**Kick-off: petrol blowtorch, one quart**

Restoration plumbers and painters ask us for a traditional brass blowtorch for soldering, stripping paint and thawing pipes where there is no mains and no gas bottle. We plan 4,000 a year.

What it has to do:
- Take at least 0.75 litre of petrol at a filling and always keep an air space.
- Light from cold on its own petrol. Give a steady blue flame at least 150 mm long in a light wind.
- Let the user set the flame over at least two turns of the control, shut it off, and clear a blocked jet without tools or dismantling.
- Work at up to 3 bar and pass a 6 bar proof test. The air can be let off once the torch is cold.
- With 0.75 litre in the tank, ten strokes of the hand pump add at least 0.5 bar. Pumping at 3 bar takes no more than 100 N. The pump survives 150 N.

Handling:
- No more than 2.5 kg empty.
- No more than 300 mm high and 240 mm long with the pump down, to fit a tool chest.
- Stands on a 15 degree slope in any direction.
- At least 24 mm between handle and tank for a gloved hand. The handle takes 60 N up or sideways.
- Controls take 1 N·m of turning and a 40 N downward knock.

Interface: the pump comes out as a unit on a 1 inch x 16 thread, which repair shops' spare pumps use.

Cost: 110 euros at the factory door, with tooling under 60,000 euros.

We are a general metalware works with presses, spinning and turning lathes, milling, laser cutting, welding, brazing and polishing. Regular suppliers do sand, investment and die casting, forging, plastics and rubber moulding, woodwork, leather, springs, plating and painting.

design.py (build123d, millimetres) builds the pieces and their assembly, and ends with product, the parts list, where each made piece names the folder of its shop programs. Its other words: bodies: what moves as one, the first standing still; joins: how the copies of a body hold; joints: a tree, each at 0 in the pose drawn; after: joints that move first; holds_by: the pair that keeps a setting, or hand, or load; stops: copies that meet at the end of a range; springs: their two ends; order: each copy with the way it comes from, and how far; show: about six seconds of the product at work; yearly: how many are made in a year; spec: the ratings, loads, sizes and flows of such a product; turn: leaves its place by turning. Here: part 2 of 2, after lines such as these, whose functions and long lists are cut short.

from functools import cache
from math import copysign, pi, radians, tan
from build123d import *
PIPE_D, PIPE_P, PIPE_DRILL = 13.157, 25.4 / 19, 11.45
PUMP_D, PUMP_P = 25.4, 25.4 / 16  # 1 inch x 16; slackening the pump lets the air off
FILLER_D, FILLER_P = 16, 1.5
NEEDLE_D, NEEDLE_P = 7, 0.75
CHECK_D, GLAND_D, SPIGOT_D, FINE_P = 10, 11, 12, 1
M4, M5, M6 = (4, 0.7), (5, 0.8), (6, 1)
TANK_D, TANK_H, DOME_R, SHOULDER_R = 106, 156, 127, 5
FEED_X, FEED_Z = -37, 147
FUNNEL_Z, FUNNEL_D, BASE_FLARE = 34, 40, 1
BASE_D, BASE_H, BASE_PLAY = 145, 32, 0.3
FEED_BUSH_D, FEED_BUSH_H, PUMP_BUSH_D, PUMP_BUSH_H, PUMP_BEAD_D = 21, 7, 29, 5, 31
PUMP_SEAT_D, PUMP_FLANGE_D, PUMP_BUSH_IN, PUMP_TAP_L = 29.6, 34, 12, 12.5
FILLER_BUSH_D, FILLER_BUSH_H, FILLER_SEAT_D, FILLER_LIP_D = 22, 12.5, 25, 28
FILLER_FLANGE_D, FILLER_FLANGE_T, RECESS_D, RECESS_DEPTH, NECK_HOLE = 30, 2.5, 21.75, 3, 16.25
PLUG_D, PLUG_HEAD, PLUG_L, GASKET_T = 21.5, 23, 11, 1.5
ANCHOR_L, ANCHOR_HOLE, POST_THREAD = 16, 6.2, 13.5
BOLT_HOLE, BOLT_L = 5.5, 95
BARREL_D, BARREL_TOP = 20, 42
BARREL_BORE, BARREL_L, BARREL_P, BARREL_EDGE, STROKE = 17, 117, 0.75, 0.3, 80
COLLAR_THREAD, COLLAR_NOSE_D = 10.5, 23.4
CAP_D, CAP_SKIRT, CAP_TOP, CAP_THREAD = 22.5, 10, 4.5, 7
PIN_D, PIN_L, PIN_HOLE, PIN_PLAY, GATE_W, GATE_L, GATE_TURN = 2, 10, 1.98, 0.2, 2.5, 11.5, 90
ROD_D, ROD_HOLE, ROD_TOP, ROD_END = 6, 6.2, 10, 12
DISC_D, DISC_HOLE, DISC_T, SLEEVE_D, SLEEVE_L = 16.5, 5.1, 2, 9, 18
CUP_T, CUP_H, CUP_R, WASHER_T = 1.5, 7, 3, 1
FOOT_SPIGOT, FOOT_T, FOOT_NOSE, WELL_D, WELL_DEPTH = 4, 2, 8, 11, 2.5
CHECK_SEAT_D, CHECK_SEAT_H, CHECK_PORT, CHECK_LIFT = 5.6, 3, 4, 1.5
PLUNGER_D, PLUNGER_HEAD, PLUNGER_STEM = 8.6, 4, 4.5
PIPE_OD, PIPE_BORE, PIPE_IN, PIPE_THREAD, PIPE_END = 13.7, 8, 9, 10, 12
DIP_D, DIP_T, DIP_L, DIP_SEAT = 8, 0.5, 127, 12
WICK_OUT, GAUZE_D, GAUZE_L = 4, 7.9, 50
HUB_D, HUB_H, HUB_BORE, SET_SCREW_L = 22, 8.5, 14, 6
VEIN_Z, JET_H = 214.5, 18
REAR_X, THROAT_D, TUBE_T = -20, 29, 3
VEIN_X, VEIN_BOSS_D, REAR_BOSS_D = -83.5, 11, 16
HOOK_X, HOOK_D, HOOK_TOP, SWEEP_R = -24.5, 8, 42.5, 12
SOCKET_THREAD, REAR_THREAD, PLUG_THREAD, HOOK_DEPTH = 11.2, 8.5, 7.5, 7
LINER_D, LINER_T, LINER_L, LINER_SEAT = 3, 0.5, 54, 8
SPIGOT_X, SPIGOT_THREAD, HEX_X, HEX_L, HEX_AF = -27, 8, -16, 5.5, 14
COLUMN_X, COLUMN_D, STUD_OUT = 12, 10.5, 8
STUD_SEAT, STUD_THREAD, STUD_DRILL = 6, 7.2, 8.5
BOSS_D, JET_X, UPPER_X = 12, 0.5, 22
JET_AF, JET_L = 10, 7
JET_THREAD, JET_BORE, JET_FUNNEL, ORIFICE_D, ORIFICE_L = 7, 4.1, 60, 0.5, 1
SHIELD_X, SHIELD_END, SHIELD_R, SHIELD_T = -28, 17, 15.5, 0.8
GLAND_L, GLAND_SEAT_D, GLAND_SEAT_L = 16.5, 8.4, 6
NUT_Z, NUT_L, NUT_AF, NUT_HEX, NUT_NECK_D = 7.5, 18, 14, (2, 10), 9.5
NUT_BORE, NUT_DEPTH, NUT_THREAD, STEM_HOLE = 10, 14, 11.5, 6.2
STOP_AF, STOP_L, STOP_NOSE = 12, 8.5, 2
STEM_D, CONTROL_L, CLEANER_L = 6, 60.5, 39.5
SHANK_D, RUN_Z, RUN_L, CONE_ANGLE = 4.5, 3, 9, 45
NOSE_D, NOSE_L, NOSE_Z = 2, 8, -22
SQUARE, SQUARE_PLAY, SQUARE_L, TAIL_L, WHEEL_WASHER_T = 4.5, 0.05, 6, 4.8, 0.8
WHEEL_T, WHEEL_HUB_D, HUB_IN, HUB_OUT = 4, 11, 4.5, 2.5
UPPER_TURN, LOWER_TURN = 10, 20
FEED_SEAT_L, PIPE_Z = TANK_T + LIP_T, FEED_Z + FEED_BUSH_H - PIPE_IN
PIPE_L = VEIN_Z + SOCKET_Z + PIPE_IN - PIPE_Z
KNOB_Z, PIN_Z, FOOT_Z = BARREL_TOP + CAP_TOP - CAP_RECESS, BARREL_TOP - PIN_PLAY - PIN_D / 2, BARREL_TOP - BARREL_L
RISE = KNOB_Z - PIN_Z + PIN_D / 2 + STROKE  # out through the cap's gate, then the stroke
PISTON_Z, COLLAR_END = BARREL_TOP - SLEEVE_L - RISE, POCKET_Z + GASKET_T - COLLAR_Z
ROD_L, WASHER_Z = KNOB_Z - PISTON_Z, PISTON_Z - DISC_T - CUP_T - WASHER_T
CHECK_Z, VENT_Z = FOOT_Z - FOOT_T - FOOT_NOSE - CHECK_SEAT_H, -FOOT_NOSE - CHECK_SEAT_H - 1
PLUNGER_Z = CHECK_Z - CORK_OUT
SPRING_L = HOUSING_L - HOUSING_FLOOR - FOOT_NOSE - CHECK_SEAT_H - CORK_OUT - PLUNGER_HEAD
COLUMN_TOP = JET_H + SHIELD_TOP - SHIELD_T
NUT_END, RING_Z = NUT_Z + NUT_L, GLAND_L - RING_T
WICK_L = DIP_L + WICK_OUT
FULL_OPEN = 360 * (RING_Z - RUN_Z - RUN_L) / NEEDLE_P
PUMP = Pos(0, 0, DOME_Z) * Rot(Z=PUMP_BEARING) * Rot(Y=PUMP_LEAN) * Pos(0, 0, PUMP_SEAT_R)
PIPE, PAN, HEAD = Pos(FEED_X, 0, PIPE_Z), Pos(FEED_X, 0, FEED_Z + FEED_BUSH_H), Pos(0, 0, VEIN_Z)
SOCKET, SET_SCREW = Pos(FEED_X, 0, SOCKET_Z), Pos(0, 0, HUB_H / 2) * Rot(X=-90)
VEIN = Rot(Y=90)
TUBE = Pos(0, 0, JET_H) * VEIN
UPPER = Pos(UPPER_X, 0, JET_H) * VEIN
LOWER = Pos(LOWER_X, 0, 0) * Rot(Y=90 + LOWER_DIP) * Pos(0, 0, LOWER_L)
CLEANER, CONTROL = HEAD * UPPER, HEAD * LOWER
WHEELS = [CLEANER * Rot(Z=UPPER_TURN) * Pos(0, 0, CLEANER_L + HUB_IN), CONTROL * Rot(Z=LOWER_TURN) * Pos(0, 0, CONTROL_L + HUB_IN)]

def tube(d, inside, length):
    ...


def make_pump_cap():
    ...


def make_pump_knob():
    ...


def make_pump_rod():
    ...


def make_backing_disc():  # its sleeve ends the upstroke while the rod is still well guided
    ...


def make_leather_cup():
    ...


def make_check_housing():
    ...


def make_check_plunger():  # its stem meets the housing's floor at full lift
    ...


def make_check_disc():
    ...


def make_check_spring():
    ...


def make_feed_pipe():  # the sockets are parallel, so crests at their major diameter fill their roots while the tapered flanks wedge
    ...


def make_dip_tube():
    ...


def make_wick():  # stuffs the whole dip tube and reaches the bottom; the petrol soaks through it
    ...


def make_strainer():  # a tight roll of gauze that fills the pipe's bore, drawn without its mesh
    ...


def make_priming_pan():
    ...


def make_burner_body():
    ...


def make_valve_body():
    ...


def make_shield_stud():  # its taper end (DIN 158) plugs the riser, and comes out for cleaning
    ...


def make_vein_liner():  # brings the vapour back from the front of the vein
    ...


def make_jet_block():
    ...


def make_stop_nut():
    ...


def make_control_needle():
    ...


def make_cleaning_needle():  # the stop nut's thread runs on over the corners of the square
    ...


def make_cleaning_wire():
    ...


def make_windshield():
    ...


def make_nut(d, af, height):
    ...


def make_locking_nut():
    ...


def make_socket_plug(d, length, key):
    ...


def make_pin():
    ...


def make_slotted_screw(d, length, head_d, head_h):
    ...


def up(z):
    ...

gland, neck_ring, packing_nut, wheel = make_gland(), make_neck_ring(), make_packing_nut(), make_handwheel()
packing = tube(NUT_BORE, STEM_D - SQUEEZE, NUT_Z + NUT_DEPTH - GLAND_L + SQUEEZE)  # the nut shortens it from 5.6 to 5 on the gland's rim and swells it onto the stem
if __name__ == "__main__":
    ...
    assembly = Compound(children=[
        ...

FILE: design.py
        PUMP * up(FOOT_Z - FOOT_T) * make_check_housing(),  # Check housing-1
        PUMP * up(CHECK_Z) * make_check_disc(),  # Check disc-1
        PUMP * up(PLUNGER_Z) * make_check_plunger(),  # Check plunger-1
        PUMP * up(PLUNGER_Z - PLUNGER_HEAD - SPRING_L) * make_check_spring(),  # Check spring-1

        PUMP * up(BARREL_TOP) * make_pump_cap(),  # Pump cap-1
        PUMP * up(KNOB_Z) * make_pump_knob(),  # Pump knob-1
        PUMP * up(PISTON_Z) * make_pump_rod(),  # Pump rod-1
        PUMP * up(PIN_Z) * VEIN * up(-PIN_L / 2) * make_pin(),  # Catch pin-1
        PUMP * up(PISTON_Z - DISC_T) * make_backing_disc(),  # Backing disc-1
        PUMP * up(PISTON_Z - DISC_T) * make_leather_cup(),  # Leather cup-1
        PUMP * up(WASHER_Z) * tube(10, 5.3, WASHER_T),  # Cup washer-1
        PUMP * up(WASHER_Z) * Rot(X=180) * make_locking_nut(),  # Cup nut-1
        PIPE * make_feed_pipe(),  # Feed pipe-1
        PIPE * up(DIP_SEAT - DIP_L) * make_dip_tube(),  # Dip tube-1
        PIPE * up(DIP_SEAT - DIP_L - WICK_OUT) * make_wick(),  # Wick-1
        PIPE * up(DIP_SEAT) * make_strainer(),  # Strainer-1
        PAN * make_priming_pan(),  # Priming pan-1
        PAN * SET_SCREW * up(PIPE_OD / 2 + SET_SCREW_L) * make_slotted_screw(M4[0], SET_SCREW_L, 7, 3.5),  # Pan screw-1
        HEAD * make_burner_body(),  # Burner body-1
        HEAD * Pos(VEIN_X, 0) * Rot(Y=-90) * make_socket_plug(M6[0], 6, 3),  # Vein plug-1
        HEAD * make_valve_body(),  # Valve body-1
        HEAD * VEIN * up(SPIGOT_X + LINER_SEAT - LINER_L) * make_vein_liner(),  # Vein liner-1
        HEAD * TUBE * up(JET_X) * make_jet_block(),  # Jet block-1
        *[boss * gland for boss in (CLEANER, CONTROL)],  # Gland
        *[boss * up(RING_Z) * neck_ring for boss in (CLEANER, CONTROL)],  # Neck ring
        *[boss * up(GLAND_L) * packing for boss in (CLEANER, CONTROL)],  # Packing
        *[boss * up(NUT_Z) * packing_nut for boss in (CLEANER, CONTROL)],  # Packing nut
        CLEANER * Rot(Z=UPPER_TURN) * make_cleaning_needle(),  # Cleaning needle-1
        CLEANER * up(NOSE_Z) * make_cleaning_wire(),  # Cleaning wire-1
        CLEANER * up(NUT_END) * make_stop_nut(),  # Stop nut-1
        CLEANER * up(NUT_END + STOP_L) * make_nut(M6[0], 10, 5.2),  # Lock nut-1
        CONTROL * Rot(Z=LOWER_TURN) * make_control_needle(),  # Control needle-1
        *[place * wheel for place in WHEELS],  # Handwheel
        *[place * up(HUB_OUT) * tube(9, 4.3, WHEEL_WASHER_T) for place in WHEELS],  # Wheel washer
        *[place * up(HUB_OUT + WHEEL_WASHER_T) * make_nut(M4[0], 7, 2) for place in WHEELS],  # Wheel nut
        HEAD * up(JET_H) * make_windshield(),  # Windshield-1
        HEAD * Pos(COLUMN_X, 0, COLUMN_TOP) * make_shield_stud(),  # Shield stud-1
        HEAD * Pos(COLUMN_X, 0, COLUMN_TOP + SHIELD_T) * make_nut(M5[0], 8, 4.7),  # Shield nut-1
    ])


def point(place, z=0):
    return list((place * up(z)).position)


def way(place, sign=1):
    return list(Plane(place).z_dir * sign)


def male(d, pitch, z0, z1, at=Location()):
    return {"male": True, "d": d, "pitch": pitch, "from": point(at, z0), "to": point(at, z1)}


def female(*thread):
    return {**male(*thread), "male": False}


def made(folder, material, finish, *threads, **more):
    return {"folder": folder, "material": material, "finish": finish, "threads": list(threads), **more}


def put(copies, place=Location(), sign=1, travel=30):
    return {"put": copies.split(", "), "from": way(place, sign), "travel": travel}


def group(name, first, *steps):
    return {"group": name, "steps": [{"put": [first]}, *steps]}


def needle_threads(length):
    end = length + SQUARE_L + TAIL_L
    return male(NEEDLE_D, NEEDLE_P, RUN_Z, RUN_Z + RUN_L), male(*M4, end - TAIL_L + 1.5 * M4[1], end)


BAR, SHEET, BRONZE, IRON, STAINLESS = "brass C360", "brass C260", "phosphor bronze", "cast iron", "stainless steel 304"
LEAD = {"material": "lead", "finish": "tin"}

product = {
    "name": "Double-needle petrol blowtorch",
    "yearly": 4000,
    "pieces": {
        "Tank shell": made("tank_shell", SHEET, "brass", set=True),
        "Tank bottom": made("tank_bottom", SHEET, "brass"),
        "Base ring": made("base_ring", "steel DC01", "nickel", set=True),

        "Feed bushing": made("feed_bushing", SHEET, "brass", female(PIPE_D, PIPE_P, -FEED_SEAT_L, FEED_BUSH_H), set=True),
        "Pump bushing": made("pump_bushing", SHEET, "brass", female(PUMP_D, PUMP_P, PUMP_BUSH_H - PUMP_TAP_L, PUMP_BUSH_H), set=True),
        "Filler bushing": made("filler_bushing", SHEET, "brass", female(FILLER_D, FILLER_P, RECESS_DEPTH + GASKET_T, FILLER_BUSH_H), set=True),
        "Filler gasket": {"bought": "lead sealing ring DIN 7603 A 16 x 22 x 1.5", "grams": 2.8, **LEAD},  # the first tightening spreads it fast in its recess
        "Filler plug": made("filler_plug", BAR, "brass", male(FILLER_D, FILLER_P, GASKET_T, PLUG_L)),
        "Post anchor": {"bought": "flanged button-head screw ISO 7380-2 M6 x 16, brass", "material": "brass", "finish": "brass", "threads": [male(*M6, 0, -ANCHOR_L)]},
        "Post spacer": made("post_spacer", BAR, "nickel"),
        "Handle post": made("handle_post", "brass CW617N", "nickel", female(*M6, 0, POST_THREAD, VEIN)),
        "Grip": made("grip", "beech", "black paint"),
        "Grip bolt": {"bought": "slotted round-head screw M5 x 95", "material": "steel", "finish": "blackened steel", "threads": [male(*M5, 20 - BOLT_L, -BOLT_L)]},
        "Grip nut": {"bought": "ISO7040 M5"},
        "Pump gasket": {"bought": "lead sealing ring DIN 7603 A 20 x 24 x 1.5", "grams": 2.2, **LEAD},
        "Pump collar": made("pump_collar", BAR, "brass", male(PUMP_D, PUMP_P, -COLLAR_THREAD, 0)),

        "Pump barrel": made("pump_barrel", SHEET, "brass", male(BARREL_D, BARREL_P, BARREL_L - CAP_SKIRT - 1, BARREL_L)),
        "Pump foot": made("pump_foot", BAR, "brass", male(CHECK_D, FINE_P, -FOOT_T, -FOOT_T - FOOT_NOSE)),
        "Check housing": made("check_housing", BAR, "brass", female(CHECK_D, FINE_P, 0, -FOOT_NOSE - 1.5)),
        "Check disc": made("check_disc", "cork", "cork"),
        "Check plunger": made("check_plunger", BAR, "brass"),
        "Check spring": made("check_spring", STAINLESS, "stainless steel"),
        "Pump cap": made("pump_cap", BAR, "brass", female(BARREL_D, BARREL_P, -CAP_SKIRT, CAP_THREAD - CAP_SKIRT)),
        "Pump knob": made("pump_knob", BAR, "brass", female(*M5, 0, ROD_TOP + 1.5)),
        "Pump rod": made("pump_rod", BAR, "brass", male(*M5, -DISC_T, -ROD_END), male(*M5, ROD_L, ROD_L + ROD_TOP)),
        "Catch pin": {"bought": "ISO2338 2x10", "material": "stainless steel", "finish": "stainless steel"},
        "Backing disc": made("backing_disc", BAR, "brass"),
        "Leather cup": made("leather_cup", "leather", "brown leather"),
        "Cup washer": {"bought": "ISO7089 M5", "material": "brass", "finish": "brass"},
        "Cup nut": {"bought": "ISO7040 M5", "material": "brass", "finish": "brass"},
        "Feed pipe": made("feed_pipe", "mild steel S235", "blackened steel", male(PIPE_D, PIPE_P, 0, PIPE_THREAD), male(PIPE_D, PIPE_P, PIPE_L - PIPE_THREAD, PIPE_L)),
        "Dip tube": made("dip_tube", SHEET, "brass"),
        "Wick": {"bought": f"cotton wick 8 x {WICK_L}", "material": "cotton fabric", "finish": "white fabric", "grams": 2},
        "Strainer": {"bought": f"rolled brass gauze strainer 8 x {GAUZE_L}", "material": "brass gauze", "finish": "brass", "grams": 5},
        "Priming pan": made("priming_pan", IRON, "blackened steel", female(*M4, HUB_BORE / 2, HUB_D / 2, SET_SCREW)),
        "Pan screw": {"bought": "slotted round-head screw M4 x 6", "material": "brass", "finish": "brass", "threads": [male(*M4, 0, -SET_SCREW_L)]},
        "Burner body": made("burner_body", BRONZE, "bronze", female(PIPE_D, PIPE_P, 0, SOCKET_THREAD, SOCKET),
                            female(*M6, VEIN_X, VEIN_X + PLUG_THREAD, VEIN), female(SPIGOT_D, FINE_P, REAR_X, REAR_X - REAR_THREAD, VEIN),
                            female(*M4, HOOK_TOP, HOOK_TOP - HOOK_DEPTH, Pos(HOOK_X, 0))),
        "Vein plug": {"bought": "taper plug M6 x 1, 6 long, hexagon socket", "material": "stainless steel", "finish": "stainless steel", "threads": [male(*M6, 0, -6)]},
        "Valve body": made("valve_body", BRONZE, "bronze", male(SPIGOT_D, FINE_P, SPIGOT_X, SPIGOT_X + SPIGOT_THREAD, VEIN),
                           female(NEEDLE_D, NEEDLE_P, JET_X, JET_X + JET_THREAD + 1.2, TUBE), female(*M5, COLUMN_TOP, COLUMN_TOP - STUD_THREAD, Pos(COLUMN_X, 0))),
        "Vein liner": made("vein_liner", SHEET, "brass"),
        "Jet block": made("jet_block", BAR, "brass", male(NEEDLE_D, NEEDLE_P, 0, JET_THREAD)),
        "Gland": made("gland", BRONZE, "bronze", male(GLAND_D, FINE_P, 0, GLAND_L), female(NEEDLE_D, NEEDLE_P, 0, RING_Z)),
        "Neck ring": made("neck_ring", BAR, "brass"),
        "Packing": {"bought": "graphite gland packing ring 6 x 10 x 6", "material": "graphite felt", "finish": "dark grey felt", "grams": 0.5},
        "Packing nut": made("packing_nut", BAR, "brass", female(GLAND_D, FINE_P, 0, NUT_THREAD)),
        "Cleaning needle": made("cleaning_needle", STAINLESS, "stainless steel", *needle_threads(CLEANER_L), male(*M6, NUT_END - 1, CLEANER_L + SQUARE_L)),
        "Cleaning wire": made("cleaning_wire", "stainless spring steel 301", "stainless steel"),
        "Stop nut": made("stop_nut", BAR, "brass", female(*M6, 0, STOP_L)),
        "Lock nut": {"bought": "ISO4032 M6", "material": "brass", "finish": "brass"},
        "Control needle": made("control_needle", STAINLESS, "stainless steel", *needle_threads(CONTROL_L)),
        "Handwheel": made("handwheel", IRON, "cast iron"),
        "Wheel washer": {"bought": "ISO7089 M4", "material": "brass", "finish": "brass"},
        "Wheel nut": {"bought": "ISO4035 M4", "material": "brass", "finish": "brass"},
        "Windshield": made("windshield", SHEET, "brass"),
        "Shield stud": made("shield_stud", "mild steel S235", "blackened steel", male(*M5, -STUD_SEAT, 0), male(*M5, 0, STUD_OUT)),
        "Shield nut": {"bought": "ISO4032 M5", "material": "brass", "finish": "brass"},
    },
    "bodies": {
        "torch": ["Tank shell-1"],
        "piston": ["Pump rod-1", "Pump knob-1", "Catch pin-1", "Backing disc-1", "Leather cup-1", "Cup washer-1", "Cup nut-1"],
        "check": ["Check plunger-1", "Check disc-1"],
        "cleaner": ["Cleaning needle-1", "Cleaning wire-1", "Stop nut-1", "Lock nut-1", "Handwheel-1", "Wheel washer-1", "Wheel nut-1"],
        "control": ["Control needle-1", "Handwheel-2", "Wheel washer-2", "Wheel nut-2"],
    },
    "joins": [
        # Tin-antimony soft solder, 235 C. On the tank it only seals: the folded rim, the bushings' lips and the anchor screws carry the loads
        *[[copy, "Tank shell-1", "solder"] for copy in ("Tank bottom-1", "Feed bushing-1", "Pump bushing-1", "Post anchor-1", "Post anchor-2")],
        ["Filler bushing-1", "Tank bottom-1", "solder"],
        ["Pump collar-1", "Pump barrel-1", "solder"],
        ["Pump foot-1", "Pump barrel-1", "solder"],
        ["Pump knob-1", "Pump rod-1", "solder"],  # locks the thread
        # Silver brazed by torch and pickled, for the burner's heat
        ["Dip tube-1", "Feed pipe-1", "solder"],
        *[[copy, "Valve body-1", "solder"] for copy in ("Gland-1", "Gland-2", "Vein liner-1")],
        *[[copy, "Tank shell-1", "stake"] for copy in ("Feed bushing-1", "Pump bushing-1", "Base ring-1")],
        ["Filler bushing-1", "Tank bottom-1", "stake"],
        ["Filler gasket-1", "Filler bushing-1", "press"],
        ["Catch pin-1", "Pump rod-1", "press"],
        ["Check disc-1", "Check plunger-1", "press"],
        ["Wick-1", "Dip tube-1", "press"],  # drawn in on a wire and held by its own swell
        ["Cleaning wire-1", "Cleaning needle-1", "crimp"],
    ],
    "joints": [
        {"name": "pump", "type": "turn-slide", "on": "torch", "moves": "piston", "at": point(PUMP), "axis": way(PUMP), "range": [0, RISE],
         "after": {"pump.turn": GATE_TURN}, "holds_by": ["Leather cup-1", "Pump barrel-1"]},
        {"name": "check valve", "type": "slide", "on": "torch", "moves": "check", "at": point(PUMP, CHECK_Z), "axis": way(PUMP, -1), "range": [0, CHECK_LIFT]},
        {"name": "cleaning wheel", "type": "screw", "on": "torch", "moves": "cleaner", "at": point(CLEANER), "axis": way(CLEANER), "pitch": NEEDLE_P,
         "range": [0, FULL_OPEN], "holds_by": ["Packing-1", "Cleaning needle-1"]},
        {"name": "control wheel", "type": "screw", "on": "torch", "moves": "control", "at": point(CONTROL), "axis": way(CONTROL), "pitch": NEEDLE_P,
         "range": [0, FULL_OPEN], "holds_by": ["Packing-2", "Control needle-1"]},
    ],
    "stops": [
        {"joint": "pump.slide", "at": 0, "between": ["Pump knob-1", "Pump cap-1"]},
        {"joint": "pump.slide", "at": RISE, "between": ["Backing disc-1", "Pump cap-1"]},
        {"joint": "check valve", "at": 0, "between": ["Check disc-1", "Pump foot-1"]},
        {"joint": "check valve", "at": CHECK_LIFT, "between": ["Check plunger-1", "Check housing-1"]},
        {"joint": "cleaning wheel", "at": 0, "between": ["Stop nut-1", "Packing nut-1"]},
        {"joint": "cleaning wheel", "at": FULL_OPEN, "between": ["Cleaning needle-1", "Neck ring-1"]},
        {"joint": "control wheel", "at": 0, "between": ["Control needle-1", "Valve body-1"]},
        {"joint": "control wheel", "at": FULL_OPEN, "between": ["Control needle-1", "Neck ring-2"]},
    ],
    "springs": [{"copy": "Check spring-1", "from": ["torch", point(PUMP, PLUNGER_Z - PLUNGER_HEAD - SPRING_L)], "to": ["check", point(PUMP, PLUNGER_Z - PLUNGER_HEAD)]}],
    "order": [
        {"put": ["Tank shell-1"]},
        put("Feed bushing-1"),
        {"put": ["Pump bushing-1"], "path": [way(PUMP, -15), [0, 0, -TANK_H]]},
        # The posts are held upright in a jig while their anchors are tightened from inside, through the open bottom, and soldered
        {"put": ["Post anchor-1", "Post anchor-2"], "path": [[-30, 0, 0], [0, 0, -TANK_H]]},
        put("Post spacer-1, Post spacer-2", VEIN),
        put("Handle post-1, Handle post-2", VEIN),
        group("bottom", "Tank bottom-1", put("Filler bushing-1")),
        put("@bottom", sign=-1, travel=50),
        put("Base ring-1", sign=-1, travel=40),
        put("Grip-1", VEIN, travel=40),
        put("Grip bolt-1", travel=BOLT_L + 5),
        put("Grip nut-1", sign=-1, travel=10),
        group("feed", "Feed pipe-1", put("Dip tube-1", sign=-1), put("Wick-1", sign=-1, travel=WICK_L), put("Strainer-1", travel=PIPE_L)),
        put("@feed", travel=140),
        put("Priming pan-1", travel=60),
        put("Pan screw-1", SET_SCREW, travel=10),
        group("valve", "Valve body-1", put("Gland-1", UPPER), put("Gland-2", LOWER), put("Vein liner-1", VEIN, -1), put("Shield stud-1"),
              put("Jet block-1", VEIN, -1, 10),
              group("cleaner", "Cleaning needle-1", put("Cleaning wire-1", UPPER, -1, 10)),
              *[put(copy, UPPER, travel=50) for copy in ("@cleaner", "Neck ring-1", "Packing-1", "Packing nut-1", "Stop nut-1", "Lock nut-1",
                                                         "Handwheel-1", "Wheel washer-1", "Wheel nut-1")],
              *[put(copy, LOWER, travel=70) for copy in ("Control needle-1", "Neck ring-2", "Packing-2", "Packing nut-2",
                                                         "Handwheel-2", "Wheel washer-2", "Wheel nut-2")]),
        group("burner", "Burner body-1", put("Vein plug-1", VEIN, -1), put("@valve", VEIN, travel=70), put("Windshield-1", travel=40), put("Shield nut-1")),
        put("@burner"),
        group("piston", "Pump rod-1", put("Catch pin-1", PUMP * VEIN, travel=PIN_L), put("Pump knob-1", PUMP),
              {**put("Pump cap-1", PUMP, -1, BARREL_L + 10), "turn": {"at": point(PUMP), "axis": way(PUMP), "angle": GATE_TURN}},
              *[put(copy, PUMP, -1, 40) for copy in ("Backing disc-1", "Leather cup-1", "Cup washer-1", "Cup nut-1")]),
        group("check", "Check plunger-1", put("Check disc-1", PUMP)),
        group("housing", "Check housing-1", put("Check spring-1", PUMP), put("@check", PUMP)),
        group("pump", "Pump barrel-1", put("Pump collar-1", PUMP, travel=60), put("Pump foot-1", PUMP, -1), put("@housing", PUMP, -1),
              put("@piston", PUMP, travel=BARREL_L + 5)),
        put("Pump gasket-1", PUMP),
        put("@pump", PUMP, travel=160),
        put("Filler gasket-1", sign=-1, travel=40),
        put("Filler plug-1", sign=-1, travel=50),
    ],
    "spec": {
        "size": [210, BASE_D, 257],
        "hot": {"Burner body-1": 350, "Wick-1": 40},  # the wick lies in the cold petrol
        "grams": 2100,
        "loads": [{"in": "Tank shell-1", "bar": 6}, {"joint": "pump.slide", "newtons": 150}, {"joint": "control wheel", "newton_metres": 1},
                  *[{"on": "Grip-1", "newtons": 60, "way": w} for w in ([0, 0, 1], [0, 1, 0])], {"on": "Handwheel-2", "newtons": 40, "way": [0, 0, -1]}],
        "flows": [
            {"of": "petrol", "bar": 3, "in": [FEED_X, 15, FUNNEL_Z], "out": point(HEAD * TUBE, JET_X - JET_L + ORIFICE_L / 2),
             "open": {"control wheel": FULL_OPEN, "cleaning wheel": FULL_OPEN}, "shut": {"control wheel": 0, "cleaning wheel": FULL_OPEN}, "bore": 0.4},
            {"of": "air", "bar": 3, "in": point(PUMP, FOOT_Z), "out": [0, -20, 130], "open": {"check valve": CHECK_LIFT}, "shut": {"check valve": 0}, "bore": 1},
        ],
    },
    "show": [
        {"move": {"pump.turn": GATE_TURN}, "seconds": 0.4},
        *[{"move": move, "seconds": 0.6} for _ in range(2) for move in ({"pump.slide": RISE, "check valve": 0}, {"pump.slide": 0, "check valve": CHECK_LIFT})],
        {"move": {"pump.turn": 0, "check valve": 0}, "seconds": 0.4},
        {"move": {"cleaning wheel": 1080}, "seconds": 1.2},
        {"move": {"control wheel": 720}, "seconds": 1.2},
        {"move": {"control wheel": 0}, "seconds": 0.8},
    ],
}
